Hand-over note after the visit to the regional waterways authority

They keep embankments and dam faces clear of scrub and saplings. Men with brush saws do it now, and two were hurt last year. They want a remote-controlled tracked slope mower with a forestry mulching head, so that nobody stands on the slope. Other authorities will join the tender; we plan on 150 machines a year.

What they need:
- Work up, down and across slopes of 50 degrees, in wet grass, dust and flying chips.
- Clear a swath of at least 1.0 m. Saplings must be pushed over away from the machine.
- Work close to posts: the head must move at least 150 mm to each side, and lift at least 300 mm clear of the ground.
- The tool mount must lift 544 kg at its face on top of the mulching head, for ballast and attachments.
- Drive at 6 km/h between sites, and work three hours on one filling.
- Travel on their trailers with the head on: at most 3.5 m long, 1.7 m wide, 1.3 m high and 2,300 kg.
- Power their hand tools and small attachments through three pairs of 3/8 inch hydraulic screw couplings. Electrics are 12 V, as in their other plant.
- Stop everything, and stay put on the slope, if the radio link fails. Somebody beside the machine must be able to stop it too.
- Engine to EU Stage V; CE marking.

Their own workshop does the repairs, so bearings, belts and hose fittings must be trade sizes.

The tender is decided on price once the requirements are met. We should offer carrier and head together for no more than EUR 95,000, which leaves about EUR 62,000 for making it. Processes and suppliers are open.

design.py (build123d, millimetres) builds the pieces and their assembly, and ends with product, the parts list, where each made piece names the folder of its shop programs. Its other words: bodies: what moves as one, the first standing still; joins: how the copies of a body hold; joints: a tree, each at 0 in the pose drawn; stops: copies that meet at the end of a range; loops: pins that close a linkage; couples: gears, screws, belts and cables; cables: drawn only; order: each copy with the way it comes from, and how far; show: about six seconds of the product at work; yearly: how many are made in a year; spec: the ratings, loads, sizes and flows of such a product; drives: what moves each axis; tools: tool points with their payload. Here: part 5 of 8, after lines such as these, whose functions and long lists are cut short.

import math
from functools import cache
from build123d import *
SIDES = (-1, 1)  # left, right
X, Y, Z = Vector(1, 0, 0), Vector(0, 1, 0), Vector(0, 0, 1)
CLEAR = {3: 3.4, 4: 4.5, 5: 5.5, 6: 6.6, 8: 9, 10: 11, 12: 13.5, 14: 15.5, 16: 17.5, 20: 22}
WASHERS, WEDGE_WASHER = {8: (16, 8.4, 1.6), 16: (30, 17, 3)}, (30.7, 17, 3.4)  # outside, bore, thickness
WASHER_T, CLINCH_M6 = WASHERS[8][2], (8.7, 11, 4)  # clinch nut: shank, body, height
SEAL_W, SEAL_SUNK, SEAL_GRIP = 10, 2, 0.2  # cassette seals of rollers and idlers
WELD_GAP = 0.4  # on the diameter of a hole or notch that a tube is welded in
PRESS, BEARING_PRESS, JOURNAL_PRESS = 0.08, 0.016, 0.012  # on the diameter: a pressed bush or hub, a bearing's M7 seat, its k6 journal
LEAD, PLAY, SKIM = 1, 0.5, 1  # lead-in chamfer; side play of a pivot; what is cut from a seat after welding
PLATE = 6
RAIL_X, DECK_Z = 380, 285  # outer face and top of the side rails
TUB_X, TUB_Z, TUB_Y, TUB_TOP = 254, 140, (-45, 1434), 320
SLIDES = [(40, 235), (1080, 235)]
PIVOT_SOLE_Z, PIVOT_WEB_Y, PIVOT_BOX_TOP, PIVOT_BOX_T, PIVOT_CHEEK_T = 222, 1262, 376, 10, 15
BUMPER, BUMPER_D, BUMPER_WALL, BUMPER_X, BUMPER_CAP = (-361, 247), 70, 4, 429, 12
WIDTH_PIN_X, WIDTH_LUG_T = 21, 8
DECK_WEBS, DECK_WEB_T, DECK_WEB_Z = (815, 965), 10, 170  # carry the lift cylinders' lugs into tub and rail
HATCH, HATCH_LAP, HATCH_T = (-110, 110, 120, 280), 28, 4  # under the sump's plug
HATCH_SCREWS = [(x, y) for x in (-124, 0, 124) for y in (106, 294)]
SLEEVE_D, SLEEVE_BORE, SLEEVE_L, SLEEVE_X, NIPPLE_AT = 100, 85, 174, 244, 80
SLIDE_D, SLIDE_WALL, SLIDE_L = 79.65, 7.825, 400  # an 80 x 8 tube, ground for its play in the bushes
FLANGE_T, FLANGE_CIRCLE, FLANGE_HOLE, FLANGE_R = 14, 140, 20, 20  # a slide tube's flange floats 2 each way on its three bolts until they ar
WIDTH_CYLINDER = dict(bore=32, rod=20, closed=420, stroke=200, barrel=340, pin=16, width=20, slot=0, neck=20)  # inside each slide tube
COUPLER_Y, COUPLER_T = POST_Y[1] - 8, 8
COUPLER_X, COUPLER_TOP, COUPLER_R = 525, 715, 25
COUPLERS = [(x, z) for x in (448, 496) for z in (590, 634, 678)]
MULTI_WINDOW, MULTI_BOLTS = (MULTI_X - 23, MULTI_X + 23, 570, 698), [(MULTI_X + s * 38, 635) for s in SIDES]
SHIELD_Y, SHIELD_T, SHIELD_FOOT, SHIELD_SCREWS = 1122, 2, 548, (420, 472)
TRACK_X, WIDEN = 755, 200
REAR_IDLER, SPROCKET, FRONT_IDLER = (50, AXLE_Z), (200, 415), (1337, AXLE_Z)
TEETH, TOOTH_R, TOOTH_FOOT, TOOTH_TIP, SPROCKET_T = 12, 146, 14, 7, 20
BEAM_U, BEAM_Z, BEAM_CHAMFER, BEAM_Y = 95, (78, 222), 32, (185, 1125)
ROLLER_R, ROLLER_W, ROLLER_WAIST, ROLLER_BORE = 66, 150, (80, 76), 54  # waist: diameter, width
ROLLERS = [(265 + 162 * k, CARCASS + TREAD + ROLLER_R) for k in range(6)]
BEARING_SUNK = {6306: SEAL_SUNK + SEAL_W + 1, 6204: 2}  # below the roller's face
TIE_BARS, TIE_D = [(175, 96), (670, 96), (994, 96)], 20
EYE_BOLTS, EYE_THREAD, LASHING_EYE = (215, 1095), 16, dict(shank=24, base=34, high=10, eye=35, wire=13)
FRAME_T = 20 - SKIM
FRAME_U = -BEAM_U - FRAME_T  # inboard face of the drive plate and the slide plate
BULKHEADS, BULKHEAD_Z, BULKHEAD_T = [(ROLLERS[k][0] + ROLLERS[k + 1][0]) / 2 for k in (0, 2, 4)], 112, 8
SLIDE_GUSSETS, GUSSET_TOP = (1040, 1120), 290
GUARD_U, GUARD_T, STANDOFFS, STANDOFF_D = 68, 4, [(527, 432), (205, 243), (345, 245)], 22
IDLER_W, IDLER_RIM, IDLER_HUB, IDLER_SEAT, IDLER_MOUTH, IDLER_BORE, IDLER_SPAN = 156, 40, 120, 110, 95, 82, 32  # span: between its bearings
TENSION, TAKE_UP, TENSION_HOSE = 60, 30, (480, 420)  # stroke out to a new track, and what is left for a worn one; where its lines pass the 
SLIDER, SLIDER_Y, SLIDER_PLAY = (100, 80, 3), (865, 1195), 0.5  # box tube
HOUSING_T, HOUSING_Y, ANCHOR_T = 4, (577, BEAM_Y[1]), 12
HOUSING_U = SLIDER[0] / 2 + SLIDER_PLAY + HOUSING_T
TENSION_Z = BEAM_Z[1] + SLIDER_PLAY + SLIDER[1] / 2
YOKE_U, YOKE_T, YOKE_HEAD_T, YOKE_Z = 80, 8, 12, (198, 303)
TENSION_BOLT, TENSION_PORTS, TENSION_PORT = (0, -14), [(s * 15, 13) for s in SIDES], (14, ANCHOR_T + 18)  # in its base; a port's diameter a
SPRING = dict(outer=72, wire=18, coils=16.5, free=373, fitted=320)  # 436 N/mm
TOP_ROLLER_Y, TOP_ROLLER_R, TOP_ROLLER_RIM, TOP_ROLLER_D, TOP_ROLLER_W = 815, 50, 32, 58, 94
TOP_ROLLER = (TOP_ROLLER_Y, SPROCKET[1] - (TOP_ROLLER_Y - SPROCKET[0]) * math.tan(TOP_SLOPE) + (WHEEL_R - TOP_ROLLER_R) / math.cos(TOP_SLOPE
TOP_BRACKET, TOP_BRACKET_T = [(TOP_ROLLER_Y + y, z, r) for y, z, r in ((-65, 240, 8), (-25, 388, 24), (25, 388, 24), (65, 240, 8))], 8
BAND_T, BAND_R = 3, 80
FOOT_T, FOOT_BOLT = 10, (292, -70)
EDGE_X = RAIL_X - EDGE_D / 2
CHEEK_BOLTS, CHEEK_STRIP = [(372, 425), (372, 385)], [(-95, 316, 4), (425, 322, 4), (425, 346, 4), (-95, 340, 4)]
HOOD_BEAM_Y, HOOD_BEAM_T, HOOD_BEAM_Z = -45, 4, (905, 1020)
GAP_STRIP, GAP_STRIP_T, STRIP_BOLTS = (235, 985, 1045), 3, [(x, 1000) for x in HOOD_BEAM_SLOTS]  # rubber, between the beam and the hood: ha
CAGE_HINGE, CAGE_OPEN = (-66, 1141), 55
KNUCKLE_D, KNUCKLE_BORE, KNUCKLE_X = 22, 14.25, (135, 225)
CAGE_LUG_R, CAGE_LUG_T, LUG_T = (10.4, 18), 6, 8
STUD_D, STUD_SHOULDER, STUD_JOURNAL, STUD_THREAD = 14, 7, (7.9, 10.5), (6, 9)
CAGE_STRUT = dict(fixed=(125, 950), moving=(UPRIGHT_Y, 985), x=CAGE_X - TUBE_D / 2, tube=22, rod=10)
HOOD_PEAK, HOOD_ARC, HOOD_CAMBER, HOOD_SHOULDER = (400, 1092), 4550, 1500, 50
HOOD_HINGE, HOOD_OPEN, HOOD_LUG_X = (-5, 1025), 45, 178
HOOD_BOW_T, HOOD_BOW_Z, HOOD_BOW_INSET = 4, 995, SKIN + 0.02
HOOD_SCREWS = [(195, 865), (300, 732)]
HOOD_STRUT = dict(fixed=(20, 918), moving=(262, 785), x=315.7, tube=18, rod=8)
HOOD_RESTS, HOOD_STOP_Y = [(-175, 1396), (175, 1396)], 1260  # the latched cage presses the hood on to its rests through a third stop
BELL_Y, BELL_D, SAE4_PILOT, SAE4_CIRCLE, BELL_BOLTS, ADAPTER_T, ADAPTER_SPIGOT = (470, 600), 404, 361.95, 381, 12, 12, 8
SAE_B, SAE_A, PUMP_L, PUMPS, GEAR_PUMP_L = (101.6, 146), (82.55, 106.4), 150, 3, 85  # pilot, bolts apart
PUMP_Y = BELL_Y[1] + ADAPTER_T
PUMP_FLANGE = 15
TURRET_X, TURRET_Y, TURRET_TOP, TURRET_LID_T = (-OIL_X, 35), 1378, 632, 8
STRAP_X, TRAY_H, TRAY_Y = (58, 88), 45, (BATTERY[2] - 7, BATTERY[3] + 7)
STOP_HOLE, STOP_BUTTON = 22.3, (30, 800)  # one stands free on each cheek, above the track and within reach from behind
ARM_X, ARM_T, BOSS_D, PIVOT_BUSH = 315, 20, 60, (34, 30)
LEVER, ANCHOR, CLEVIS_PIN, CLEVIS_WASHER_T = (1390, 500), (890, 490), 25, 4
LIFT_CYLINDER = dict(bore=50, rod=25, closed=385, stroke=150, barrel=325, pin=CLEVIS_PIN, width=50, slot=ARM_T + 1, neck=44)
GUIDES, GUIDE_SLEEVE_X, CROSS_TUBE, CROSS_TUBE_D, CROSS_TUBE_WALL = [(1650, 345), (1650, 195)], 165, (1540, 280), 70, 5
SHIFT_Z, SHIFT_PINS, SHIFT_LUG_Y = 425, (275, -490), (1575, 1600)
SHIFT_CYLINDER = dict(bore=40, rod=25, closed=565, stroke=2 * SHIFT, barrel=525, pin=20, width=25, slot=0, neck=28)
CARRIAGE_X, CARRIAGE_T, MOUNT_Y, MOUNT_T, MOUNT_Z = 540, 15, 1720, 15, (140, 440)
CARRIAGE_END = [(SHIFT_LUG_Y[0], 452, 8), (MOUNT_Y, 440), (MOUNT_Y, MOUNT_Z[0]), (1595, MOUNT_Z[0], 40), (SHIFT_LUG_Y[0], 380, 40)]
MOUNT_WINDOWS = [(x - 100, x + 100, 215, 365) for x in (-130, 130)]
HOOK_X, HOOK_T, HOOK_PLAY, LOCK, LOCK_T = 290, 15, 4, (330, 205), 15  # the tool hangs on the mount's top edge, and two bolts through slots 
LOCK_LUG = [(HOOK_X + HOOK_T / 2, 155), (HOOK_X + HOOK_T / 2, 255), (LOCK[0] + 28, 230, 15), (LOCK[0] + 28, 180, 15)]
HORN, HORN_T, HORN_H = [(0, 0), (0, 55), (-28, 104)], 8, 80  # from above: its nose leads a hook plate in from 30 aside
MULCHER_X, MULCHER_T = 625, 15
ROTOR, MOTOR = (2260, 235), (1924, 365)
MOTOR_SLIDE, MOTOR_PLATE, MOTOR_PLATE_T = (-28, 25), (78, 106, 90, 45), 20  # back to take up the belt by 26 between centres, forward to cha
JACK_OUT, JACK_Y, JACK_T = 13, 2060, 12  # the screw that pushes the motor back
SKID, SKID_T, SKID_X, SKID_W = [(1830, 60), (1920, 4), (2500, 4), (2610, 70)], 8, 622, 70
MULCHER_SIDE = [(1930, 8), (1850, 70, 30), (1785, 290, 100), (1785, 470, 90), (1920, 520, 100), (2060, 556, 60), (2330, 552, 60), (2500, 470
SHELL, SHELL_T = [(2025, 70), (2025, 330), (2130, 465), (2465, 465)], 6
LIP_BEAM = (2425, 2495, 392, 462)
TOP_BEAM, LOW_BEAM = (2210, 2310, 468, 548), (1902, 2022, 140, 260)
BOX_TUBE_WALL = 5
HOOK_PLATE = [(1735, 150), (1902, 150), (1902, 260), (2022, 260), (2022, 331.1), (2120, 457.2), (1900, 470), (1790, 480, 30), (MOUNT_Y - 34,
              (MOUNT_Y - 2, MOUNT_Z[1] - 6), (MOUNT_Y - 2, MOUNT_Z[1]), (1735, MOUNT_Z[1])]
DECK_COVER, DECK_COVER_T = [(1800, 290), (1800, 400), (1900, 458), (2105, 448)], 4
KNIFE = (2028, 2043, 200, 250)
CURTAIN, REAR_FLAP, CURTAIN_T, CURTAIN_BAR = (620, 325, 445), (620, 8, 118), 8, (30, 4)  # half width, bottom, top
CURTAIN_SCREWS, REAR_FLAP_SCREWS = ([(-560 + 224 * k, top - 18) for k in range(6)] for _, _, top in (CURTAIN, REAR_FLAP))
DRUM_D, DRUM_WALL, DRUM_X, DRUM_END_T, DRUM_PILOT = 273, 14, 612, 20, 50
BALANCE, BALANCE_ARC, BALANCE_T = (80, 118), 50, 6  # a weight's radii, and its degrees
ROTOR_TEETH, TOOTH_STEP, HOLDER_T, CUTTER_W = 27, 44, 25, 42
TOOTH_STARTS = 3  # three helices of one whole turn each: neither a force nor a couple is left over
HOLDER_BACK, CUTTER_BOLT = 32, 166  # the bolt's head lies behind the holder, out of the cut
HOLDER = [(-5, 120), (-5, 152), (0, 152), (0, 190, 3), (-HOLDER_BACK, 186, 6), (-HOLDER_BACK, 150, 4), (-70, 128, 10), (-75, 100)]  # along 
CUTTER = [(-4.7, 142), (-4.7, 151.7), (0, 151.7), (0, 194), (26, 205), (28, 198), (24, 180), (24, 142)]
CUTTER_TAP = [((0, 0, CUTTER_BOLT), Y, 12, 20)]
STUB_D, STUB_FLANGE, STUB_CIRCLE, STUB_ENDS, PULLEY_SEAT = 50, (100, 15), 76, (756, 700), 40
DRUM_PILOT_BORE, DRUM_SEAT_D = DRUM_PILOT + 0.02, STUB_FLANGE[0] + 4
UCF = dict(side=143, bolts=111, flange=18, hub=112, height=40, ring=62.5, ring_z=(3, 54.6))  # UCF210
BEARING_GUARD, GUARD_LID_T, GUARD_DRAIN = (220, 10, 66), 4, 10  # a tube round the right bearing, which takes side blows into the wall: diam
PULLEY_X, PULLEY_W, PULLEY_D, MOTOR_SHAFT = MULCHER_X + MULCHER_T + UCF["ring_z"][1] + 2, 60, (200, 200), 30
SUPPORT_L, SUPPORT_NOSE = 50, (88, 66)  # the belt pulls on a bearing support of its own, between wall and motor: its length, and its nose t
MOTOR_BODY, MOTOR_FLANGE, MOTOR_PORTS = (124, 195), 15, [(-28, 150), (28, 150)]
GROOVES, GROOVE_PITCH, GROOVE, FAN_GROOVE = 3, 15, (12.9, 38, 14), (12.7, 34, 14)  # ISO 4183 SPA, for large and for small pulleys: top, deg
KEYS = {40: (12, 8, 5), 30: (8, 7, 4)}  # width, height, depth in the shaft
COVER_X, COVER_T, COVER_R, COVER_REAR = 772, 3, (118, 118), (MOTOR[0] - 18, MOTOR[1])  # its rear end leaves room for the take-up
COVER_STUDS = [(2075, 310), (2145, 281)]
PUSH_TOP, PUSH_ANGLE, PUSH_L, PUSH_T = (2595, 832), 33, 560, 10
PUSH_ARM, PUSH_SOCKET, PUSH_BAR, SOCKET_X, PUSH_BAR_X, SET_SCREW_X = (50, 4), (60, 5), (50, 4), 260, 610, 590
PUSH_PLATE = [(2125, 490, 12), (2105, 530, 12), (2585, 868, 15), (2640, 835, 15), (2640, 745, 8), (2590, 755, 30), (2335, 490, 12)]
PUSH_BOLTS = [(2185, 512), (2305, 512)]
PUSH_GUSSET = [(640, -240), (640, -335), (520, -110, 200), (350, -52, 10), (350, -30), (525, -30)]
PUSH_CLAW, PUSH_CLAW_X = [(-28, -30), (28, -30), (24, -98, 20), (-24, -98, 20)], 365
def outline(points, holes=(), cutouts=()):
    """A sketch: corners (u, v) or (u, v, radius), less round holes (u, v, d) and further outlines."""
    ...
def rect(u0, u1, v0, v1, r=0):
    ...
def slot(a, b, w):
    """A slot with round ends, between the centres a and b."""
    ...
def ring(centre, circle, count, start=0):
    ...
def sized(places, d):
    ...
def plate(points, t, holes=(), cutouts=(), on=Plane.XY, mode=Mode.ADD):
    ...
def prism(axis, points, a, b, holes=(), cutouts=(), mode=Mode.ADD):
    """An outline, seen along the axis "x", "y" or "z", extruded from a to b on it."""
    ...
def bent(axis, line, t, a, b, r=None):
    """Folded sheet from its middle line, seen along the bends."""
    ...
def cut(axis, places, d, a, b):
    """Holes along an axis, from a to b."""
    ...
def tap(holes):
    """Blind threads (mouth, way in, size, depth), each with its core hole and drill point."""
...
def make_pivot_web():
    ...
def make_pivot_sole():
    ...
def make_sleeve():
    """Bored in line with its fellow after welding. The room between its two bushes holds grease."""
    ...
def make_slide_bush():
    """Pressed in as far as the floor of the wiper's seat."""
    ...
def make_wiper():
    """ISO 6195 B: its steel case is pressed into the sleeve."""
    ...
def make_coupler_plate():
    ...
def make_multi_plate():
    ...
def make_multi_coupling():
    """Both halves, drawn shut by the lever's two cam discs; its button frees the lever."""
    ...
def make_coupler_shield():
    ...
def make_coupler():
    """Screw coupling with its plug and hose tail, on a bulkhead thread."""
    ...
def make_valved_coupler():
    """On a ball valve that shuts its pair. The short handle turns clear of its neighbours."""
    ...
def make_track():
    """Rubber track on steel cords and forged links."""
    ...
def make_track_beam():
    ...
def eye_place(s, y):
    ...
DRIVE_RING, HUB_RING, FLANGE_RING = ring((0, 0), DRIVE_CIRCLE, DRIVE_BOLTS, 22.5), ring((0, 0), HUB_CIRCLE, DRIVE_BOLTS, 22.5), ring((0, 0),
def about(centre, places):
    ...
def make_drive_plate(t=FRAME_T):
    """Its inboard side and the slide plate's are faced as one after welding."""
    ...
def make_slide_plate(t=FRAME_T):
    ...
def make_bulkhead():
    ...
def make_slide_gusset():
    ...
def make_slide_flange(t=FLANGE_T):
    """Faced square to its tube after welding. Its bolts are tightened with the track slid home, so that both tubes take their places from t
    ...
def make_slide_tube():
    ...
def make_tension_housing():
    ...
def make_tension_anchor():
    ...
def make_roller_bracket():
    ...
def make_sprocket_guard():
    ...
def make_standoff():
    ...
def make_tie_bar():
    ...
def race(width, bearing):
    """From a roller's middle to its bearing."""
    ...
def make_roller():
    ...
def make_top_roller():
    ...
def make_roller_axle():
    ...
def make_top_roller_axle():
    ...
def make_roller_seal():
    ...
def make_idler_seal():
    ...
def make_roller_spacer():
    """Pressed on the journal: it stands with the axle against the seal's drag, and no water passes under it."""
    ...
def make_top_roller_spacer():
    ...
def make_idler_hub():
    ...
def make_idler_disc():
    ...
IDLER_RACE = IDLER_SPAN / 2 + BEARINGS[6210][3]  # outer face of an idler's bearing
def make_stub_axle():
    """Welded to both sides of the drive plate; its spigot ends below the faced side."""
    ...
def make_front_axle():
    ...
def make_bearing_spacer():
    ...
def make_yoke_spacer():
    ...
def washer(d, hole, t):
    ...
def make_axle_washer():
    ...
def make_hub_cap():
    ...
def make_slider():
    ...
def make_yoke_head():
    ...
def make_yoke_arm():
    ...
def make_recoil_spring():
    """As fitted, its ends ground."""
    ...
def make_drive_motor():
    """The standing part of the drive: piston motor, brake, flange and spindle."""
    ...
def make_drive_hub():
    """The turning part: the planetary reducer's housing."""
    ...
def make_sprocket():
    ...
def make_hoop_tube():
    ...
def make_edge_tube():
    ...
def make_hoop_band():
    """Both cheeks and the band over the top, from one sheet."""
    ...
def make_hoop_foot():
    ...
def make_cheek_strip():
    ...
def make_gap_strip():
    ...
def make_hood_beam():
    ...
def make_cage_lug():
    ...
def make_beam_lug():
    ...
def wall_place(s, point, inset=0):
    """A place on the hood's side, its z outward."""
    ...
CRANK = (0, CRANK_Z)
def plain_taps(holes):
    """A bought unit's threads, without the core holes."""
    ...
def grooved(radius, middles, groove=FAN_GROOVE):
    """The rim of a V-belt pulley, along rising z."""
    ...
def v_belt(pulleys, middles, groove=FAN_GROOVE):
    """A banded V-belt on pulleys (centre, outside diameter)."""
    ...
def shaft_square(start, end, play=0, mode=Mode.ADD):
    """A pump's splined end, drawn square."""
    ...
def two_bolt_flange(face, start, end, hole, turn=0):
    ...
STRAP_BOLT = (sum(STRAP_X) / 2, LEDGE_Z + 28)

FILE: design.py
@cache
def make_carriage_end():
    return side_plate(CARRIAGE_END, CARRIAGE_T, sized(GUIDES, CLEAR[20]))


def make_mount_plate():
    half = CARRIAGE_X + CARRIAGE_T
    with BuildPart() as mount:
        prism("y", rect(-half, half, *MOUNT_Z, 6), MOUNT_Y, MOUNT_Y + MOUNT_T, [(s * LOCK[0], LOCK[1], 16) for s in SIDES], [rect(*w, 30) for w in MOUNT_WINDOWS])
    return mount.part


@cache
def make_lock_lug():
    with BuildPart() as lug:
        prism("y", [(x, z - LOCK[1], *r) for x, z, *r in LOCK_LUG], 0, LOCK_T, cutouts=[slot((LOCK[0] - HOOK_PLAY, 0), (LOCK[0] + HOOK_PLAY, 0), CLEAR[16])])
    return lug.part


@cache
def make_guide_horn():
    with BuildPart() as horn:
        bent("z", HORN, HORN_T, -HORN_H / 2, HORN_H / 2)
    return horn.part


@cache
def make_lock_washer():
    return washer(*WEDGE_WASHER)


# ---------------------------------------------------------------- mulcher
UCF_BOLTS = [(u * UCF["bolts"] / 2, v * UCF["bolts"] / 2) for u in SIDES for v in SIDES]
MOTOR_BOLTS, STUB_RING = [(MOTOR[0], MOTOR[1] + s * SAE_B[1] / 2) for s in SIDES], ring((0, 0), STUB_CIRCLE, 4, 45)
OUTER_X = MULCHER_X + MULCHER_T


def mulcher_side(slots=()):
    return side_plate(MULCHER_SIDE, MULCHER_T, [(*ROTOR, STUB_FLANGE[0] + 6), *sized(about(ROTOR, UCF_BOLTS), 14), *sized(PUSH_BOLTS, 16)], slots)


def make_right_wall():
    return mulcher_side()


def make_left_wall():
    """The bearing support's pilot and bolts slide in its slots."""
    return mulcher_side([slot(*[(y + way, z) for way in MOTOR_SLIDE], wide) for y, z, wide in [(*MOTOR, SAE_B[0] + 0.6), *sized(MOTOR_BOLTS, MULCHER_T)]])


def make_motor_plate():
    """The bearing support's bolts clamp the wall against it, and it covers the slots."""
    (y, z), (rear, front, high, r) = MOTOR, MOTOR_PLATE
    return side_plate(rect(y - rear, y + front, z - high, z + high, r), MOTOR_PLATE_T, [(y, z, SUPPORT_NOSE[0] + 2), *sized(MOTOR_BOLTS, 12)])


JACK = (-OUTER_X - JACK_OUT, MOTOR[1])


def make_jack_lug():
    x, z = JACK
    with BuildPart() as lug:
        prism("y", [(-OUTER_X, z - 20), (-OUTER_X, z + 20), (x - 15, z + 15, 8), (x - 15, z - 15, 8)], JACK_Y, JACK_Y + JACK_T, [(x, z, 10)])
    return lug.part


def make_shell():
    with BuildPart() as shell:
        bent("x", SHELL, SHELL_T, -MULCHER_X, MULCHER_X)
        cut("y", REAR_FLAP_SCREWS, 6, SHELL[0][0] - SHELL_T, SHELL[0][0] + SHELL_T)
    return shell.part


def mulcher_beam(section):
    with BuildPart() as beam:
        box_tube("x", *section, BOX_TUBE_WALL, -MULCHER_X, MULCHER_X)
    return beam.part


def make_top_beam():
    return mulcher_beam(TOP_BEAM)


def make_low_beam():
    return mulcher_beam(LOW_BEAM)


def make_lip_beam():
    plain = mulcher_beam(LIP_BEAM)
    with BuildPart() as beam:
        add(plain)
        cut("y", CURTAIN_SCREWS, 6, LIP_BEAM[1] - BOX_TUBE_WALL, LIP_BEAM[1])
    return beam.part


def make_counter_knife():
    with BuildPart() as knife:
        block(-MULCHER_X, MULCHER_X, *KNIFE)
    return knife.part


@cache
def make_skid():
    with BuildPart() as skid:
        bent("x", SKID, SKID_T, 0, SKID_W)
    return skid.part


@cache
def make_hook_plate():
    return side_plate(HOOK_PLATE, HOOK_T)


def make_deck_cover():
    with BuildPart() as cover:
        bent("x", DECK_COVER, DECK_COVER_T, HOOK_T / 2 - HOOK_X, HOOK_X - HOOK_T / 2)
    return cover.part


CURTAIN_Y, REAR_FLAP_Y = LIP_BEAM[1], SHELL[0][0] - SHELL_T / 2


def make_curtain():
    half, low, top = CURTAIN
    with BuildPart() as curtain:
        prism("y", rect(-half, half, low, top, 8), CURTAIN_Y, CURTAIN_Y + CURTAIN_T, sized(CURTAIN_SCREWS, CLEAR[6]), [slot((x + 112, low + 20), (x + 112, top - 55), 10) for x, _ in CURTAIN_SCREWS[:-1]])
    return curtain.part


def make_rear_flap():
    """Stops what the teeth throw back under the shell."""
    half, low, top = REAR_FLAP
    with BuildPart() as flap:
        prism("y", rect(-half, half, low, top, 8), REAR_FLAP_Y - CURTAIN_T, REAR_FLAP_Y, sized(REAR_FLAP_SCREWS, CLEAR[6]))
    return flap.part


@cache
def make_curtain_bar():
    high, t = CURTAIN_BAR
    with BuildPart() as bar:
        plate(rect(-CURTAIN[0], CURTAIN[0], -high / 2, high / 2, 5), t, [(x, 0, CLEAR[6]) for x, _ in CURTAIN_SCREWS])
    return bar.part


def make_drum():
    with BuildPart() as drum:
        pipe([(0, 0, -DRUM_X), (0, 0, DRUM_X)], DRUM_D, DRUM_WALL)
    return drum.part


@cache
def make_drum_end(seat=SKIM):
    """The stub's seat and pilot are cut after welding, in line with the other end's and true to the drum."""
    with BuildPart() as end:
        add(washer(DRUM_D - 2 * DRUM_WALL - WELD_GAP, DRUM_PILOT_BORE, DRUM_END_T))
        cut("z", STUB_RING, 10, 0, DRUM_END_T)
        if seat:
            cut("z", [(0, 0)], DRUM_SEAT_D, DRUM_END_T - seat, DRUM_END_T)
    return end.part


@cache
def make_balance_weight():
    """The finished rotor is balanced in two planes to ISO 21940 G 6.3: each end's two weights are welded where the balancing machine asks. They are drawn opposite, where they cancel."""
    with BuildPart() as weight:
        revolve(Plane.XZ * outline(rect(*BALANCE, 0, BALANCE_T)), Axis.Z, BALANCE_ARC)
    return weight.part


@cache
def make_tooth_holder():
    with BuildPart() as holder:
        prism("x", HOLDER, -HOLDER_T / 2, HOLDER_T / 2, [(0, 0, DRUM_D + 0.2)])
        cut("y", [(0, CUTTER_BOLT)], CLEAR[12], -HOLDER_BACK, 0)
    return holder.part


@cache
def make_cutter():
    """Forged tooth with a bevelled carbide tip. Its heel under the holder's step keeps it from turning or flying out."""
    with BuildPart() as cutter:
        prism("x", CUTTER, -CUTTER_W / 2, CUTTER_W / 2)
        plain_taps(CUTTER_TAP)
    return cutter.part


KEY_L, KEY_AT = 45, PULLEY_X + 28 - DRUM_X


def rotor_stub(end, beyond=0, threads=()):
    """Tight in its bearing; beyond: the diameter of a pulley's seat, with a shoulder that the pulley is drawn against."""
    (flange_d, flange_t), pilot, length = STUB_FLANGE, DRUM_PILOT / 2, end - DRUM_X
    seat, r, shoulder = (STUB_D + 2 * JOURNAL_PRESS) / 2, beyond / 2, PULLEY_X - DRUM_X
    outer = [(seat, shoulder - LEAD), (seat - LEAD, shoulder), (r, shoulder, LEAD)] if beyond else []
    r = r or seat
    with BuildPart() as stub:
        lathe([(0, -12), (pilot - LEAD, -12), (pilot, LEAD - 12), (pilot, 0), (flange_d / 2, 0), (flange_d / 2, flange_t), (seat, flange_t, 2), *outer, (r, length - LEAD), (r - LEAD, length), (0, length)])
        cut("z", STUB_RING, CLEAR[10], 0, flange_t)
        tap(threads)
    return stub.part


def make_idle_stub():
    return rotor_stub(STUB_ENDS[1])


def key_body(shaft, top, middle, mode=Mode.ADD):
    """A parallel key, DIN 6885 A, from the floor of its seat out to that radius."""
    wide, _, sunk = KEYS[shaft]
    prism("x", slot((0, middle - (KEY_L - wide) / 2), (0, middle + (KEY_L - wide) / 2), wide), shaft / 2 - sunk, top, mode=mode)


def make_drive_stub():
    with BuildPart() as stub:
        add(rotor_stub(STUB_ENDS[0], PULLEY_SEAT + JOURNAL_PRESS, [(Z * (STUB_ENDS[0] - DRUM_X), -Z, 12, 24)]))
        key_body(PULLEY_SEAT, PULLEY_SEAT, KEY_AT, Mode.SUBTRACT)
    return stub.part


def make_rotor_key():
    with BuildPart() as key:
        key_body(PULLEY_SEAT, PULLEY_SEAT / 2 - KEYS[PULLEY_SEAT][2] + KEYS[PULLEY_SEAT][1], KEY_AT)
    return key.part


GROOVE_Z = [PULLEY_W / 2 + GROOVE_PITCH * (k - (GROOVES - 1) / 2) for k in range(GROOVES)]


def keyway_reach(shaft):
    return shaft / 2 - KEYS[shaft][2] + KEYS[shaft][1] + 0.3


def pulley(d, shaft):
    r, bore, wide = d / 2, shaft / 2, KEYS[shaft][0] + 0.04
    with BuildPart() as sheave:
        lathe([(bore + LEAD, 0), (r - LEAD, 0), (r, LEAD), *grooved(r, GROOVE_Z, GROOVE), (r, PULLEY_W - LEAD), (r - LEAD, PULLEY_W), (bore + LEAD, PULLEY_W), (bore, PULLEY_W - LEAD), (bore, LEAD)])
        block(0, keyway_reach(shaft), -wide / 2, wide / 2, 0, PULLEY_W, mode=Mode.SUBTRACT)
    return sheave.part


def make_rotor_pulley():
    return pulley(PULLEY_D[0], PULLEY_SEAT)


def make_motor_pulley():
    return pulley(PULLEY_D[1], MOTOR_SHAFT)


@cache
def make_pulley_washer():
    return washer(64, CLEAR[12], PLATE)


def make_rotor_belt():
    return v_belt(list(zip((ROTOR, MOTOR), PULLEY_D)), GROOVE_Z, GROOVE)


@cache
def make_bearing_housing():
    """UCF210 with its outer ring."""
    half = UCF["side"] / 2
    with BuildPart() as housing:
        plate(rect(-half, half, -half, half, 16), UCF["flange"], sized(UCF_BOLTS, 16))
        lathe([(0, UCF["flange"]), (UCF["hub"] / 2, UCF["flange"]), (UCF["hub"] / 2 - 4, UCF["height"]), (0, UCF["height"])])
        lathe([(0, 0), (60, 0), (60, 7), (UCF["ring"] / 2 + 0.05, 7), (UCF["ring"] / 2 + 0.05, 15), (38, 15), (38, 29), (UCF["ring"] / 2 + 0.05, 29), (UCF["ring"] / 2 + 0.05, UCF["height"]), (0, UCF["height"])], Mode.SUBTRACT)
    return housing.part


@cache
def make_bearing_insert():
    """The inner ring with its balls."""
    (low, top), r = UCF["ring_z"], UCF["ring"] / 2
    return turned([(STUB_D / 2, low), (r, low), (r, 15.05), (37.95, 15.05), (37.95, 28.95), (r, 28.95), (r, top), (STUB_D / 2, top)])


GUARD_RING = ring((0, 0), BEARING_GUARD[0] - BEARING_GUARD[1], 4, 45)
GUARD_TAPS = [((*p, BEARING_GUARD[2]), -Z, 6, 12) for p in GUARD_RING]


def make_bearing_guard():
    d, wall, length = BEARING_GUARD
    with BuildPart() as guard:
        pipe([(0, 0, 0), (0, 0, length)], d, wall)
        tap(GUARD_TAPS)
        cut("y", [(0, length / 2)], GUARD_DRAIN, -d / 2, wall + 1 - d / 2)
    return guard.part


def make_guard_lid():
    with BuildPart() as lid:
        Cylinder(BEARING_GUARD[0] / 2 + GUARD_LID_T, GUARD_LID_T, align=(Align.CENTER, Align.CENTER, Align.MIN))
        cut("z", GUARD_RING, CLEAR[6], 0, GUARD_LID_T)
    return lid.part


MOTOR_END = PULLEY_X - MULCHER_X + PULLEY_W - 0.6


SUPPORT_TAPS = [((0, s * SAE_B[1] / 2, -SUPPORT_L), Z, 12, PUMP_FLANGE) for s in SIDES]


def make_shaft_support():
    """SAE B at both faces, with the two pairs of bolts crossed; its z runs out through the wall."""
    nose, reach = SUPPORT_NOSE
    with BuildPart() as support:
        lathe([(0, reach), (nose / 2 - 3, reach), (nose / 2, reach - 3), (nose / 2, 9), (SAE_B[0] / 2, 9), (SAE_B[0] / 2, 0), (56, 0), (56, -SUPPORT_L), (0, -SUPPORT_L)])
        two_bolt_flange(SAE_B, -MOTOR_FLANGE, 0, CLEAR[12])
        two_bolt_flange(SAE_B, -SUPPORT_L, PUMP_FLANGE - SUPPORT_L, 12, 90)
        cut("z", [(0, 0)], SAE_B[0] + 0.1, -SUPPORT_L, 10 - SUPPORT_L)
        cut("z", [(0, 0)], 40.1, -SUPPORT_L, reach)
        cut("z", [(0, 0)], 56.1, -0.2, reach - 19.8)
    return support.part


def make_support_shaft():
    shoulder, (_, high, sunk), seat, collar = PULLEY_X - MULCHER_X, KEYS[MOTOR_SHAFT], (MOTOR_SHAFT + JOURNAL_PRESS) / 2, SUPPORT_NOSE[1] - 20
    with BuildPart() as shaft:
        lathe([(0, 10 - SUPPORT_L), (20, 10 - SUPPORT_L), (20, 0), (28, 0), (28, collar), (20, collar), (20, shoulder), (seat, shoulder), (seat, MOTOR_END), (0, MOTOR_END)])
        shaft_square(10 - SUPPORT_L, 40 - SUPPORT_L, 0.1, Mode.SUBTRACT)
        key_body(MOTOR_SHAFT, MOTOR_SHAFT / 2 - sunk + high, shoulder + 28)
        cut("z", [(0, 0)], 12, MOTOR_END, MOTOR_END - 26)
    return shaft.part


def make_tool_motor():
    """Piston motor, SAE B."""
    d, length = MOTOR_BODY
    with BuildPart() as motor:
        lathe([(0, 9), (SAE_B[0] / 2, 9), (SAE_B[0] / 2, 0), (d / 2 - 8, 0), (d / 2 - 8, -45), (d / 2, -60), (d / 2, -length, 14), (0, -length)])
        two_bolt_flange(SAE_B, -MOTOR_FLANGE, 0, CLEAR[12], 90)
        block(30, 95, -52, 52, -length + 10, -length + 85, 6)
        for y, z in MOTOR_PORTS:
            hexagon((90, y, -z), (125, y, -z), 36)
        cut("z", [(0, 0)], 28.1, -130.2, 9)
        cut("z", [(0, 0)], 84.1, -130.2, -60)
    return motor.part


def make_motor_shaft():
    with BuildPart() as shaft:
        lathe([(0, -130), (42, -130), (42, -60.2), (14, -60.2), (14, 9), (0, 9)])
        shaft_square(9, 38)
    return shaft.part


COVER_DEPTH = COVER_X - OUTER_X


def make_cover_band():
    with BuildPart() as band:
        extrude(oval(ROTOR, COVER_REAR, *COVER_R), COVER_DEPTH, Z)
        extrude(oval(ROTOR, COVER_REAR, *(r - COVER_T for r in COVER_R)), COVER_DEPTH, Z, mode=Mode.SUBTRACT)
        under = oval(ROTOR, COVER_REAR, *COVER_R).edges().filter_by(GeomType.LINE).sort_by(Axis.Y)[0]
        plate(rect(-0.2, 0.2, -10, 10), COVER_DEPTH, on=Plane(under.center(), x_dir=under.tangent_at(0), z_dir=Z), mode=Mode.SUBTRACT)  # the seam
    return band.part


def make_cover_face():
    with BuildPart() as face:
        extrude(oval(ROTOR, COVER_REAR, *COVER_R), COVER_T, Z)
        cut("z", COVER_STUDS, CLEAR[10], 0, COVER_T)
    return face.part


@cache
def make_cover_stud():
    return turned(tube_profile(STANDOFF_D, 0, COVER_DEPTH), [(Z * COVER_DEPTH, -Z, 10, 20)])


PUSH_FRAME = Pos(0, *PUSH_TOP) * Rot(PUSH_ANGLE, 0, 0)


@cache
def make_push_plate():
    return side_plate(PUSH_PLATE, PUSH_T, sized(PUSH_BOLTS, CLEAR[16]))


def square_tube(size, length):
    with BuildPart() as tube:
        box_tube("z", -size[0] / 2, size[0] / 2, -size[0] / 2, size[0] / 2, size[1], 0, length)
    return tube.part


@cache
def make_push_arm():
    return square_tube(PUSH_ARM, PUSH_L)


@cache
def make_push_socket():
    """A set screw in a weld nut on its rear face bears on the bar."""
    plain = square_tube(PUSH_SOCKET, OUTER_X - SOCKET_X)
    with BuildPart() as socket:
        add(plain)
        cut("x", [(0, SET_SCREW_X - SOCKET_X)], CLEAR[16], -PUSH_SOCKET[0] / 2, 0)
    return socket.part


def make_push_bar():
    return square_tube(PUSH_BAR, 2 * PUSH_BAR_X)


@cache
def make_push_gusset():
    with BuildPart() as gusset:
        prism("z", PUSH_GUSSET, -PUSH_T / 2, PUSH_T / 2)
    return gusset.part


@cache
def make_push_claw():
    with BuildPart() as claw:
        prism("y", PUSH_CLAW, -PUSH_T / 2, PUSH_T / 2)
    return claw.part


# ---------------------------------------------------------------- fasteners: standard, size, length, copies
# Bolts are class 10.9. Every screw that has no nylon-insert nut is set with thread lock, which also seals those in the oil tank's lid.
BOLT, SCREW, TAPPER, HEX_NUT, FLAT, CLINCH = "ISO4017", "ISO7380", "TAPPING", "ISO7040", "ISO7089", "CLINCH"
FASTENERS = {
    "Width pin": (BOLT, 16, 60, 4), "Width pin nut": (HEX_NUT, 16, 0, 4), "Width rod bolt": (BOLT, 12, 30, 4), "Shield screw": (SCREW, 5, 10, 2),
    "Hatch screw": (SCREW, 6, 10, 10), "Multi bolt": (BOLT, 8, 20, 2), "Flange bolt": (BOLT, 16, 35, 12), "Flange washer": (FLAT, 16, 0, 12),
    "Top roller bolt": (BOLT, 12, 25, 4), "Tie bolt": (BOLT, 10, 20, 12), "Stub bolt": (BOLT, 16, 35, 2), "Yoke bolt": (BOLT, 16, 30, 4),
    "Tension bolt": (BOLT, 12, 30, 2), "Spring nut": (HEX_NUT, 20, 0, 2), "Drive bolt": (BOLT, 10, 35, 16), "Sprocket bolt": (BOLT, 10, 35, 16),
    "Standoff bolt": (BOLT, 10, 35, 6), "Sprocket guard bolt": (BOLT, 10, 20, 6),
    "Foot bolt": (BOLT, 12, 25, 2), "Cheek bolt": (BOLT, 10, 25, 4), "Cheek nut": (HEX_NUT, 10, 0, 4), "Cage hinge bolt": (BOLT, 10, 120, 2), "Cage hinge nut": (HEX_NUT, 10, 0, 2),
    "Hood hinge bolt": (BOLT, 10, 30, 2), "Hood hinge nut": (HEX_NUT, 10, 0, 2), "Strut nut": (HEX_NUT, 6, 0, 8),
    "Hood screw": (SCREW, 8, 16, 4), "Hood washer": (FLAT, 8, 0, 4), "Intake screw": (SCREW, 5, 16, 4), "Lamp nut": (HEX_NUT, 10, 0, 2),
    "Strip bolt": (BOLT, 8, 20, 6), "Strip washer": (FLAT, 8, 0, 6), "Strip nut": (HEX_NUT, 8, 0, 6), "Corner screw": (SCREW, 5, 12, 6), "Corner nut": (HEX_NUT, 5, 0, 6),
    "Shroud screw": (SCREW, 8, 16, 4), "Shroud washer": (FLAT, 8, 0, 4), "Fitting screw": (SCREW, 5, 16, 8), "Fitting nut": (HEX_NUT, 5, 0, 8),
    "Post screw": (SCREW, 6, 16, 4), "Deck bolt": (BOLT, 8, 16, 4), "Tab screw": (SCREW, 8, 12, 2), "Bump screw": (SCREW, 6, 12, 4), "Guard nut": (CLINCH, 6, 0, 8),
    "Leaf screw": (SCREW, 6, 10, 4), "Leaf nut": (CLINCH, 6, 0, 4), "Wing screw": (SCREW, 6, 12, 4), "Flap nut": (HEX_NUT, 6, 0, 5),
    "Mount nut": (HEX_NUT, 12, 0, 4), "Radiator nut": (HEX_NUT, 8, 0, 2), "Receiver nut": (HEX_NUT, 6, 0, 4), "Module nut": (HEX_NUT, 5, 0, 4), "Clip nut": (HEX_NUT, 6, 0, 1), "Panel nut": (CLINCH, 6, 0, 12),
    "Mount bolt": (BOLT, 12, 35, 4), "Fan bolt": (BOLT, 8, 20, 3), "Fan guard bolt": (BOLT, 8, 16, 4), "Coupling bolt": (BOLT, 8, 25, 8), "Adapter bolt": (BOLT, 10, 30, BELL_BOLTS),
    "Alternator bolt": (BOLT, 10, 60, 1), "Belt strap bolt": (BOLT, 8, 20, 1), "Stay bolt": (BOLT, 10, 25, 4), "Tail bolt": (BOLT, 12, 35, 2),
    "Sensor bolt": (BOLT, 6, 12, 1), "Sensor nut": (HEX_NUT, 8, 0, 1), "Tank bar bolt": (BOLT, 10, 16, 2),
    "Pump bolt": (BOLT, 12, 30, 2 * PUMPS), "Radiator foot bolt": (BOLT, 8, 16, 2), "Radiator stay bolt": (BOLT, 8, 20, 2), "Hanger bolt": (BOLT, 6, 16, 2), "Cooler bolt": (BOLT, 6, 40, 3),
    "Cleaner bolt": (BOLT, 8, 20, 2), "Fuel tank bolt": (BOLT, 6, 8, 4), "Oil tank bolt": (BOLT, 6, 12, 4), "Oil filter bolt": (BOLT, 8, 20, 2),
    "Bridge bolt": (BOLT, 8, 20, 4), "Bridge nut": (HEX_NUT, 8, 0, 4), "Panel bolt": (BOLT, 6, 12, 10), "Receiver bolt": (BOLT, 6, 12, 4), "Module screw": (SCREW, 5, 45, 4), "Fuse box bolt": (BOLT, 6, 12, 4),
    "Clip screw": (SCREW, 6, 12, 1), "Strap screw": (SCREW, 6, 12, 2), "Strap nut": (CLINCH, 6, 0, 2), "Isolator screw": (SCREW, 6, 16, 2),
    "Box screw": (SCREW, 6, 16, 2), "Box nut": (HEX_NUT, 6, 0, 2), "Portal bolt": (BOLT, 8, 20, 2), "Glow relay bolt": (BOLT, 6, 12, 2), "Strainer nut": (HEX_NUT, 6, 0, 1),
    "Board screw": (TAPPER, 2.9, 9.5, 6), "Lid screw": (TAPPER, 4.2, 25, 4), "Valve bolt": (BOLT, 8, 16, 4),
    "Accumulator nut": (HEX_NUT, 16, 0, 1), "Fuel filter bolt": (BOLT, 6, 16, 2),
    "Pivot bolt": (BOLT, 10, 20, 2), "Keeper bolt": (BOLT, 6, 12, 2), "Clevis bolt": (BOLT, 8, 16, 4), "Shift pin": (BOLT, 20, 50, 2), "Guide bolt": (BOLT, 20, 40, 4),
    "Lock bolt": (BOLT, 16, 35, 2), "Motor flange bolt": (BOLT, 12, 30, 2),
    "Curtain bolt": (BOLT, 6, 20, 12), "Rotor stub bolt": (BOLT, 10, 30, 8), "Cutter bolt": (BOLT, 12, 50, ROTOR_TEETH), "Bearing bolt": (BOLT, 14, 35, 8),
    "Pulley bolt": (BOLT, 12, 25, 2), "Motor bolt": (BOLT, 12, 50, 2), "Jack screw": (BOLT, 10, 90, 1), "Jack nut": (HEX_NUT, 10, 0, 1), "Cover bolt": (BOLT, 10, 20, 2), "Push bolt": (BOLT, 16, 25, 6),
}


def fastener(name):
    kind, d, length, _ = FASTENERS[name]
    return {BOLT: make_bolt, SCREW: make_screw, TAPPER: make_tapping_screw}[kind](d, length) if length else {HEX_NUT: make_nut, FLAT: make_washer, CLINCH: make_clinch_nut}[kind](d)


# ---------------------------------------------------------------- places
def lying(s, x, point, way=1):
    """On side s, x out from the middle, at (y, z); its z points outward, or inward."""
    return at((s * x, *point), X * (s * way), Y)


def standing(s, x, t):
    """A lengthwise plate on side s, from x out to x + t."""
    return Pos(x if s > 0 else -x - t, 0, 0)


def facing(y, point, way=1):
    """At (x, z); its z points forward, or back."""
    return at((point[0], y, point[1]), Y * way, X * -way)


def paired(points, u=0):
    """On each track unit's axles at these (y, z): in the middle, or u to each side and facing out."""
    return [at((s * TRACK_X + e * u, *p), X * e, Y) for s in SIDES for p in points for e in (SIDES if u else (1,))]


def reaching(x, a, b, out=0):
    """A cylinder or strut from the pin a toward the pin b."""
    return at((x, *a), Vector(0, *b) - Vector(0, *a), X) * Pos(0, 0, out)


def strut_places(strut):
    return [reaching(s * (strut["x"] - STUD_SHOULDER - STUD_JOURNAL[1] / 2), strut["fixed"], strut["moving"]) for s in SIDES]


def tube_end(x, line):
    return at(Vector(line[-1]) + X * x, Vector(line[-1]) - Vector(line[-2]))


FLIP = Rot(180, 0, 0)
TRACKS, IDLERS = [Pos(s * TRACK_X, 0, 0) for s in SIDES], (REAR_IDLER, FRONT_IDLER)
ROLLER_RACE, TOP_ROLLER_RACE, IDLER_SEAL_U = race(ROLLER_W, 6306), race(TOP_ROLLER_W, 6204), IDLER_W / 2 - SEAL_SUNK - SEAL_W

FLANGE_X = TRACK_X + FRAME_U - FLANGE_T
FLANGE_BOLTS = [lying(s, FLANGE_X, p, -1) for s in SIDES for axis in SLIDES for p in about(axis, FLANGE_RING)]
WIDTH_PLACES = [at((s * WIDTH_PIN_X, *p), X * s, Y * s) for s in SIDES for p in SLIDES]
WIDTH_FORK = (WIDTH_CYLINDER["width"] + PLAY) / 2
SLEEVES = [(s, x, p) for x, axes in ((SLEEVE_X, SLIDES), (GUIDE_SLEEVE_X, GUIDES)) for s in SIDES for p in axes]
NIPPLE_WAYS = [-Z] * 4 + [Z, -Y] * 2  # where a grease gun reaches
SLEEVE_PLACES = [at((s * x, *p), X * s, way) for (s, x, p), way in zip(SLEEVES, NIPPLE_WAYS)]
BUSHES = [lying(s, x + SLEEVE_L, p) for s, x, p in SLEEVES] + [lying(s, x, p, -1) for s, x, p in SLEEVES]
WIPERS = BUSHES[:8] + BUSHES[12:]
EYE_NUTS = [place * eye_place(s, y) * Pos(0, 0, -PLATE) * FLIP for s, place in zip(SIDES, TRACKS) for y in EYE_BOLTS]
HOOD_NUTS = [wall_place(s, p, HOOD_BOW_INSET + HOOD_BOW_T) * FLIP for s in SIDES for p in HOOD_SCREWS]
HOOD_STOP = Pos(0, HOOD_PEAK[0], HOOD_PEAK[1] - HOOD_ARC) * Rot(-math.degrees(math.asin((HOOD_STOP_Y - HOOD_PEAK[0]) / HOOD_ARC)), 0, 0) * Pos(0, 0, HOOD_ARC - 0.1)
TENSION_Y = HOUSING_Y[0] + ANCHOR_T
STUDS = [lying(s, strut["x"], strut[end], -1) for strut, end in ((CAGE_STRUT, "fixed"), (HOOD_STRUT, "fixed"), (CAGE_STRUT, "moving"), (HOOD_STRUT, "moving")) for s in SIDES]
CAGE_LUG_X = (KNUCKLE_X[0] - PLAY - CAGE_LUG_T, KNUCKLE_X[1] + PLAY)
PUMP_PLACES = [facing(PUMP_Y + PUMP_L * k, CRANK) for k in range(PUMPS + 1)]
LIFT_OUT = math.dist(ANCHOR, LEVER) - LIFT_CYLINDER["closed"]
CLEVISES = [lying(s, ARM_X + LIFT_CYLINDER["width"] / 2, p) for p in (ANCHOR, LEVER) for s in SIDES]
SHIFT_PLACE = at((SHIFT_PINS[0], SHIFT_LUG_Y[0] - SHIFT_CYLINDER["width"] / 2, SHIFT_Z), -X, -Y)
TEETH_PLACES = [Pos(TOOTH_STEP * (k - (ROTOR_TEETH - 1) / 2), *ROTOR) * Rot(360 * (k / TOOTH_STARTS + k // TOOTH_STARTS * TOOTH_STARTS / ROTOR_TEETH), 0, 0) for k in range(ROTOR_TEETH)]
LOCK_PLACES = [facing(MOUNT_Y + MOUNT_T + LOCK_T, (s * LOCK[0], LOCK[1])) for s in SIDES]
CURTAIN_FACES = [(CURTAIN_Y + CURTAIN_T, CURTAIN_SCREWS, 1), (REAR_FLAP_Y - CURTAIN_T, REAR_FLAP_SCREWS, -1)]
SUPPORT_PLACE = at((-MULCHER_X, *MOTOR), -X, Z)
MOTOR_PLACE = SUPPORT_PLACE * Pos(0, 0, -SUPPORT_L)
PULLEY_ENDS = [lying(-1, PULLEY_X + PULLEY_W, p) for p in (ROTOR, MOTOR)]
PAD_PLACES = [*[facing(y, (170, STRAP_BOLT[1]), -way) for way, y in zip(SIDES, TRAY_Y)], lying(1, TURRET_X[1], (sum(TRAY_Y) / 2, 590))]
STOP_PLACES = [lying(s, RAIL_X + BAND_T, STOP_BUTTON) for s in SIDES]

if __name__ == "__main__":
    assembly = Compound(children=[
        Pos() * make_tub(),  # Tub-1
        Pos(0, TUB_Y[1] - PLATE, 0) * make_tub_front(),  # Tub front-1
        Pos(0, TUB_Y[0], 0) * make_tub_rear(),  # Tub rear-1
        Pos() * make_belly_hatch(),  # Belly hatch-1
        *[Pos(*p, TUB_Z - HATCH_T) * FLIP * fastener("Hatch screw") for p in HATCH_SCREWS],  # Hatch screw
        Pos() * make_left_rail(),  # Left rail-1
        Pos() * make_right_rail(),  # Right rail-1
        Pos() * make_rear_beam(),  # Rear beam-1
        lying(1, 0, BUMPER) * make_bumper(),  # Bumper-1
        *[lying(s, BUMPER_X, BUMPER) * make_bumper_cap() for s in SIDES],  # Bumper cap
        Pos() * make_hitch_apron(),  # Hitch apron-1
        Pos() * make_hitch_top(),  # Hitch top-1
        *[Pos(0, y + off, 0) * make_width_lug() for y, _ in SLIDES for off in (-WIDTH_FORK - WIDTH_LUG_T, WIDTH_FORK)],  # Width lug
        *[standing(s, ARM_X - ARM_T / 2, ARM_T) * make_anchor_lug() for s in SIDES],  # Anchor lug
        *[Pos(s * (TUB_X + RAIL_X - PLATE) / 2, y, 0) * make_deck_web() for s in SIDES for y in DECK_WEBS],  # Deck web
        *[Pos(0, 0, PIVOT_SOLE_Z - PIVOT_BOX_T / 2) * Rot(0, turn, 0) * make_pivot_sole() for turn in (180, 0)],  # Pivot sole
        *[Pos(s * (TUB_X + RAIL_X - PLATE) / 2, 0, 0) * make_pivot_web() for s in SIDES],  # Pivot web
        *[standing(s, x, PIVOT_CHEEK_T) * make_pivot_cheek() for x in (TUB_X, RAIL_X - PLATE - PIVOT_CHEEK_T) for s in SIDES],  # Pivot cheek
        *[place * make_sleeve() for place in SLEEVE_PLACES],  # Sleeve
        *[place * at((SLEEVE_D / 2, 0, NIPPLE_AT), X) * make_grease_nipple() for place in SLEEVE_PLACES],  # Grease nipple
        *[place * make_slide_bush() for place in BUSHES],  # Slide bush
        *[place * make_wiper() for place in WIPERS],  # Wiper
        Pos(0, COUPLER_Y + COUPLER_T / 2, 0) * Rot(0, 0, 180) * make_coupler_plate(),  # Coupler plate-1
        Pos() * make_multi_plate(),  # Multi plate-1
        Pos() * make_multi_coupling(),  # Multi coupling-1
        *[facing(COUPLER_Y, p, -1) * fastener("Multi bolt") for p in MULTI_BOLTS],  # Multi bolt
        Pos() * make_coupler_shield(),  # Coupler shield-1
        *[Pos(-x, COUPLER_Y + COUPLER_T / 2, COUPLER_TOP + SHIELD_T) * fastener("Shield screw") for x in SHIELD_SCREWS],  # Shield screw
        *[facing(COUPLER_Y + COUPLER_T, (-x, z)) * make_coupler() for x, z in COUPLERS[:3]],  # Coupler
        *[facing(COUPLER_Y + COUPLER_T, (-x, z)) * make_valved_coupler() for x, z in COUPLERS[3:]],  # Valved coupler
        *[place * make_width_barrel() for place in WIDTH_PLACES],  # Width barrel
        *[place * Pos(0, 0, WIDEN) * make_width_rod() for place in WIDTH_PLACES],  # Width rod
        *[facing(y + WIDTH_FORK + WIDTH_LUG_T, (s * WIDTH_PIN_X, z)) * fastener("Width pin") for s in SIDES for y, z in SLIDES],  # Width pin
        *[facing(y - WIDTH_FORK - WIDTH_LUG_T, (s * WIDTH_PIN_X, z), -1) * fastener("Width pin nut") for s in SIDES for y, z in SLIDES],  # Width pin nut
        *[lying(s, TRACK_X - BEAM_U, p) * fastener("Width rod bolt") for s in SIDES for p in SLIDES],  # Width rod bolt

        *[place * make_track_beam() for place in TRACKS],  # Track beam
        *[standing(s, TRACK_X + FRAME_U, FRAME_T) * make_drive_plate() for s in SIDES],  # Drive plate
        *[standing(s, TRACK_X + FRAME_U, FRAME_T) * make_slide_plate() for s in SIDES],  # Slide plate
        *[lying(s, TRACK_X + FRAME_U - SLIDE_L, p) * make_slide_tube() for s in SIDES for p in SLIDES],  # Slide tube
        *[standing(s, FLANGE_X, FLANGE_T) * Pos(0, *p) * make_slide_flange() for s in SIDES for p in SLIDES],  # Slide flange
        *[place * fastener("Flange washer") for place in FLANGE_BOLTS],  # Flange washer
        *[place * Pos(0, 0, WASHERS[16][2]) * fastener("Flange bolt") for place in FLANGE_BOLTS],  # Flange bolt
        *[place * make_tension_housing() for place in TRACKS],  # Tension housing
        *[place * make_tension_anchor() for place in TRACKS],  # Tension anchor
        *[place * Pos(0, y, 0) * make_bulkhead() for place in TRACKS for y in BULKHEADS],  # Bulkhead
        *[place * Pos(0, y, 0) * Rot(0, 0, 90 + 90 * s) * make_slide_gusset() for s, place in zip(SIDES, TRACKS) for y in SLIDE_GUSSETS],  # Slide gusset
        *[place * standing(e, HOUSING_U, TOP_BRACKET_T) * make_roller_bracket() for place in TRACKS for e in SIDES],  # Roller bracket
        *[place * eye_place(s, y) * make_eye_bolt() for s, place in zip(SIDES, TRACKS) for y in EYE_BOLTS],  # Eye bolt
        *[place * make_weld_nut(EYE_THREAD) for place in EYE_NUTS],  # Eye nut
        *[place * make_roller() for place in paired(ROLLERS)],  # Roller
        *[place * make_roller_axle() for place in paired(ROLLERS)],  # Roller axle
        *[place * make_inner_ring(6306) for place in paired(ROLLERS, ROLLER_RACE)],  # Roller inner ring
        *[place * make_outer_ring(6306) for place in paired(ROLLERS, ROLLER_RACE)],  # Roller outer ring
        *[place * make_roller_seal() for place in paired(ROLLERS, ROLLER_W / 2 - SEAL_SUNK - SEAL_W)],  # Roller seal
        *[place * make_roller_spacer() for place in paired(ROLLERS, ROLLER_W / 2 - BEARING_SUNK[6306])],  # Roller spacer
        *[place * make_roller_bolt() for place in paired(ROLLERS, BEAM_U)],  # Roller bolt
        *[place * make_top_roller() for place in paired([TOP_ROLLER])],  # Top roller
        *[place * make_top_roller_axle() for place in paired([TOP_ROLLER])],  # Top roller axle
        *[place * make_inner_ring(6204) for place in paired([TOP_ROLLER], TOP_ROLLER_RACE)],  # Top roller inner ring
        *[place * make_outer_ring(6204) for place in paired([TOP_ROLLER], TOP_ROLLER_RACE)],  # Top roller outer ring
        *[place * make_top_roller_spacer() for place in paired([TOP_ROLLER], TOP_ROLLER_W / 2 - BEARING_SUNK[6204])],  # Top roller spacer
        *[place * fastener("Top roller bolt") for place in paired([TOP_ROLLER], HOUSING_U + TOP_BRACKET_T)],  # Top roller bolt
        *[place * make_tie_bar() for place in paired(TIE_BARS)],  # Tie bar
        *[place * fastener("Tie bolt") for place in paired(TIE_BARS, BEAM_U)],  # Tie bolt
        *[place * make_idler_hub() for place in paired(IDLERS)],  # Idler hub
        *[place * make_idler_disc() for place in paired(IDLERS, IDLER_W / 2 - IDLER_RIM)],  # Idler disc
        *[place * make_inner_ring(6210) for place in paired(IDLERS, IDLER_SPAN / 2)],  # Idler inner ring
        *[place * make_outer_ring(6210) for place in paired(IDLERS, IDLER_SPAN / 2)],  # Idler outer ring
        *[place * make_bearing_spacer() for place in paired(IDLERS)],  # Bearing spacer
        *[lying(s, TRACK_X - IDLER_SEAL_U, REAR_IDLER, -1) * make_idler_seal() for s in SIDES],  # Idler seal
        *[place * make_idler_seal() for place in paired([FRONT_IDLER], IDLER_SEAL_U)],  # Idler seal
        *[lying(s, TRACK_X, REAR_IDLER) * make_stub_axle() for s in SIDES],  # Stub axle
        *[lying(s, TRACK_X + IDLER_RACE, REAR_IDLER) * make_axle_washer() for s in SIDES],  # Axle washer
        *[lying(s, TRACK_X + IDLER_RACE + PLATE, REAR_IDLER) * fastener("Stub bolt") for s in SIDES],  # Stub bolt
        *[lying(s, TRACK_X + IDLER_W / 2, REAR_IDLER) * make_hub_cap() for s in SIDES],  # Hub cap
        *[place * make_front_axle() for place in paired([FRONT_IDLER])],  # Front axle
        *[place * make_yoke_spacer() for place in paired([FRONT_IDLER], IDLER_RACE)],  # Yoke spacer
        *[place * fastener("Yoke bolt") for place in paired([FRONT_IDLER], YOKE_U + YOKE_T)],  # Yoke bolt
        *[place * make_slider() for place in TRACKS],  # Slider
        *[place * make_yoke_head() for place in TRACKS],  # Yoke head
        *[place * standing(e, YOKE_U, YOKE_T) * make_yoke_arm() for place in TRACKS for e in SIDES],  # Yoke arm
        *[place * facing(TENSION_Y, (0, TENSION_Z)) * make_tension_barrel() for place in TRACKS],  # Tension barrel
        *[place * facing(TENSION_Y + TENSION, (0, TENSION_Z)) * make_tension_rod() for place in TRACKS],  # Tension rod
        *[place * facing(HOUSING_Y[0], (0, TENSION_Z + TENSION_BOLT[1]), -1) * fastener("Tension bolt") for place in TRACKS],  # Tension bolt
        *[place * facing(SLIDER_Y[1] - SPRING["fitted"], (0, TENSION_Z)) * make_recoil_spring() for place in TRACKS],  # Recoil spring
        *[place * facing(SLIDER_Y[1] + YOKE_HEAD_T, (0, TENSION_Z)) * fastener("Spring nut") for place in TRACKS],  # Spring nut
        *[lying(s, TRACK_X, SPROCKET) * make_drive_motor() for s in SIDES],  # Drive motor
        *[lying(s, TRACK_X, SPROCKET) * make_drive_hub() for s in SIDES],  # Drive hub
        *[lying(s, TRACK_X + FRAME_U, p, -1) * fastener("Drive bolt") for s in SIDES for p in about(SPROCKET, DRIVE_RING)],  # Drive bolt
        *[place * Pos(0, 0, -SPROCKET_T / 2) * make_sprocket() for place in paired([SPROCKET])],  # Sprocket
        *[lying(s, TRACK_X + SPROCKET_T / 2, p) * fastener("Sprocket bolt") for s in SIDES for p in about(SPROCKET, HUB_RING)],  # Sprocket bolt
        *[lying(s, TRACK_X + (GUARD_U - BEAM_U) / 2, p) * make_standoff() for s in SIDES for p in STANDOFFS],  # Standoff
        *[lying(s, TRACK_X + FRAME_U, p, -1) * fastener("Standoff bolt") for s in SIDES for p in STANDOFFS],  # Standoff bolt
        *[standing(s, TRACK_X + GUARD_U, GUARD_T) * make_sprocket_guard() for s in SIDES],  # Sprocket guard
        *[lying(s, TRACK_X + GUARD_U + GUARD_T, p) * fastener("Sprocket guard bolt") for s in SIDES for p in STANDOFFS],  # Sprocket guard bolt
        *[place * make_track() for place in TRACKS],  # Track

        Pos() * make_hoop_tube(),  # Hoop tube-1
        Pos() * make_hoop_band(),  # Hoop band-1
        *[Pos(s * EDGE_X, 0, 0) * make_edge_tube() for s in SIDES],  # Edge tube
        *[standing(s, RAIL_X + BAND_T, BAND_T) * make_cheek_strip() for s in SIDES],  # Cheek strip
        *[Pos(0, 0, DECK_Z + FOOT_T / 2) * Rot(0, turn, 0) * make_hoop_foot() for turn in (180, 0)],  # Hoop foot
        *[Pos(s * FOOT_BOLT[0], FOOT_BOLT[1], DECK_Z + FOOT_T) * fastener("Foot bolt") for s in SIDES],  # Foot bolt
        *[Pos(s * FOOT_BOLT[0], FOOT_BOLT[1], DECK_Z - PLATE) * FLIP * make_weld_nut(12) for s in SIDES],  # Foot nut
        *[lying(s, RAIL_X + BAND_T, p) * fastener("Cheek bolt") for s in SIDES for p in CHEEK_BOLTS],  # Cheek bolt
        *[lying(s, RAIL_X - PLATE, p, -1) * fastener("Cheek nut") for s in SIDES for p in CHEEK_BOLTS],  # Cheek nut
        Pos() * make_hood_beam(),  # Hood beam-1
        Pos() * make_gap_strip(),  # Gap strip-1
        *[facing(HOOD_BEAM_Y, p, -1) * fastener("Strip bolt") for p in STRIP_BOLTS],  # Strip bolt
        *[facing(HOOD_BEAM_Y + HOOD_BEAM_T + GAP_STRIP_T, p) * fastener("Strip washer") for p in STRIP_BOLTS],  # Strip washer
        *[facing(HOOD_BEAM_Y + HOOD_BEAM_T + GAP_STRIP_T + WASHER_T, p) * fastener("Strip nut") for p in STRIP_BOLTS],  # Strip nut
        *[standing(s, x, CAGE_LUG_T) * make_cage_lug() for s in SIDES for x in CAGE_LUG_X],  # Cage lug
        *[lying(s, CAGE_LUG_X[1] + CAGE_LUG_T, CAGE_HINGE) * fastener("Cage hinge bolt") for s in SIDES],  # Cage hinge bolt
        *[lying(s, CAGE_LUG_X[0], CAGE_HINGE, -1) * fastener("Cage hinge nut") for s in SIDES],  # Cage hinge nut
        *[standing(s, HOOD_LUG_X - LUG_T, LUG_T) * make_beam_lug() for s in SIDES],  # Beam lug
        *[lying(s, HOOD_LUG_X + LUG_T + 2 * PLAY, HOOD_HINGE) * fastener("Hood hinge bolt") for s in SIDES],  # Hood hinge bolt
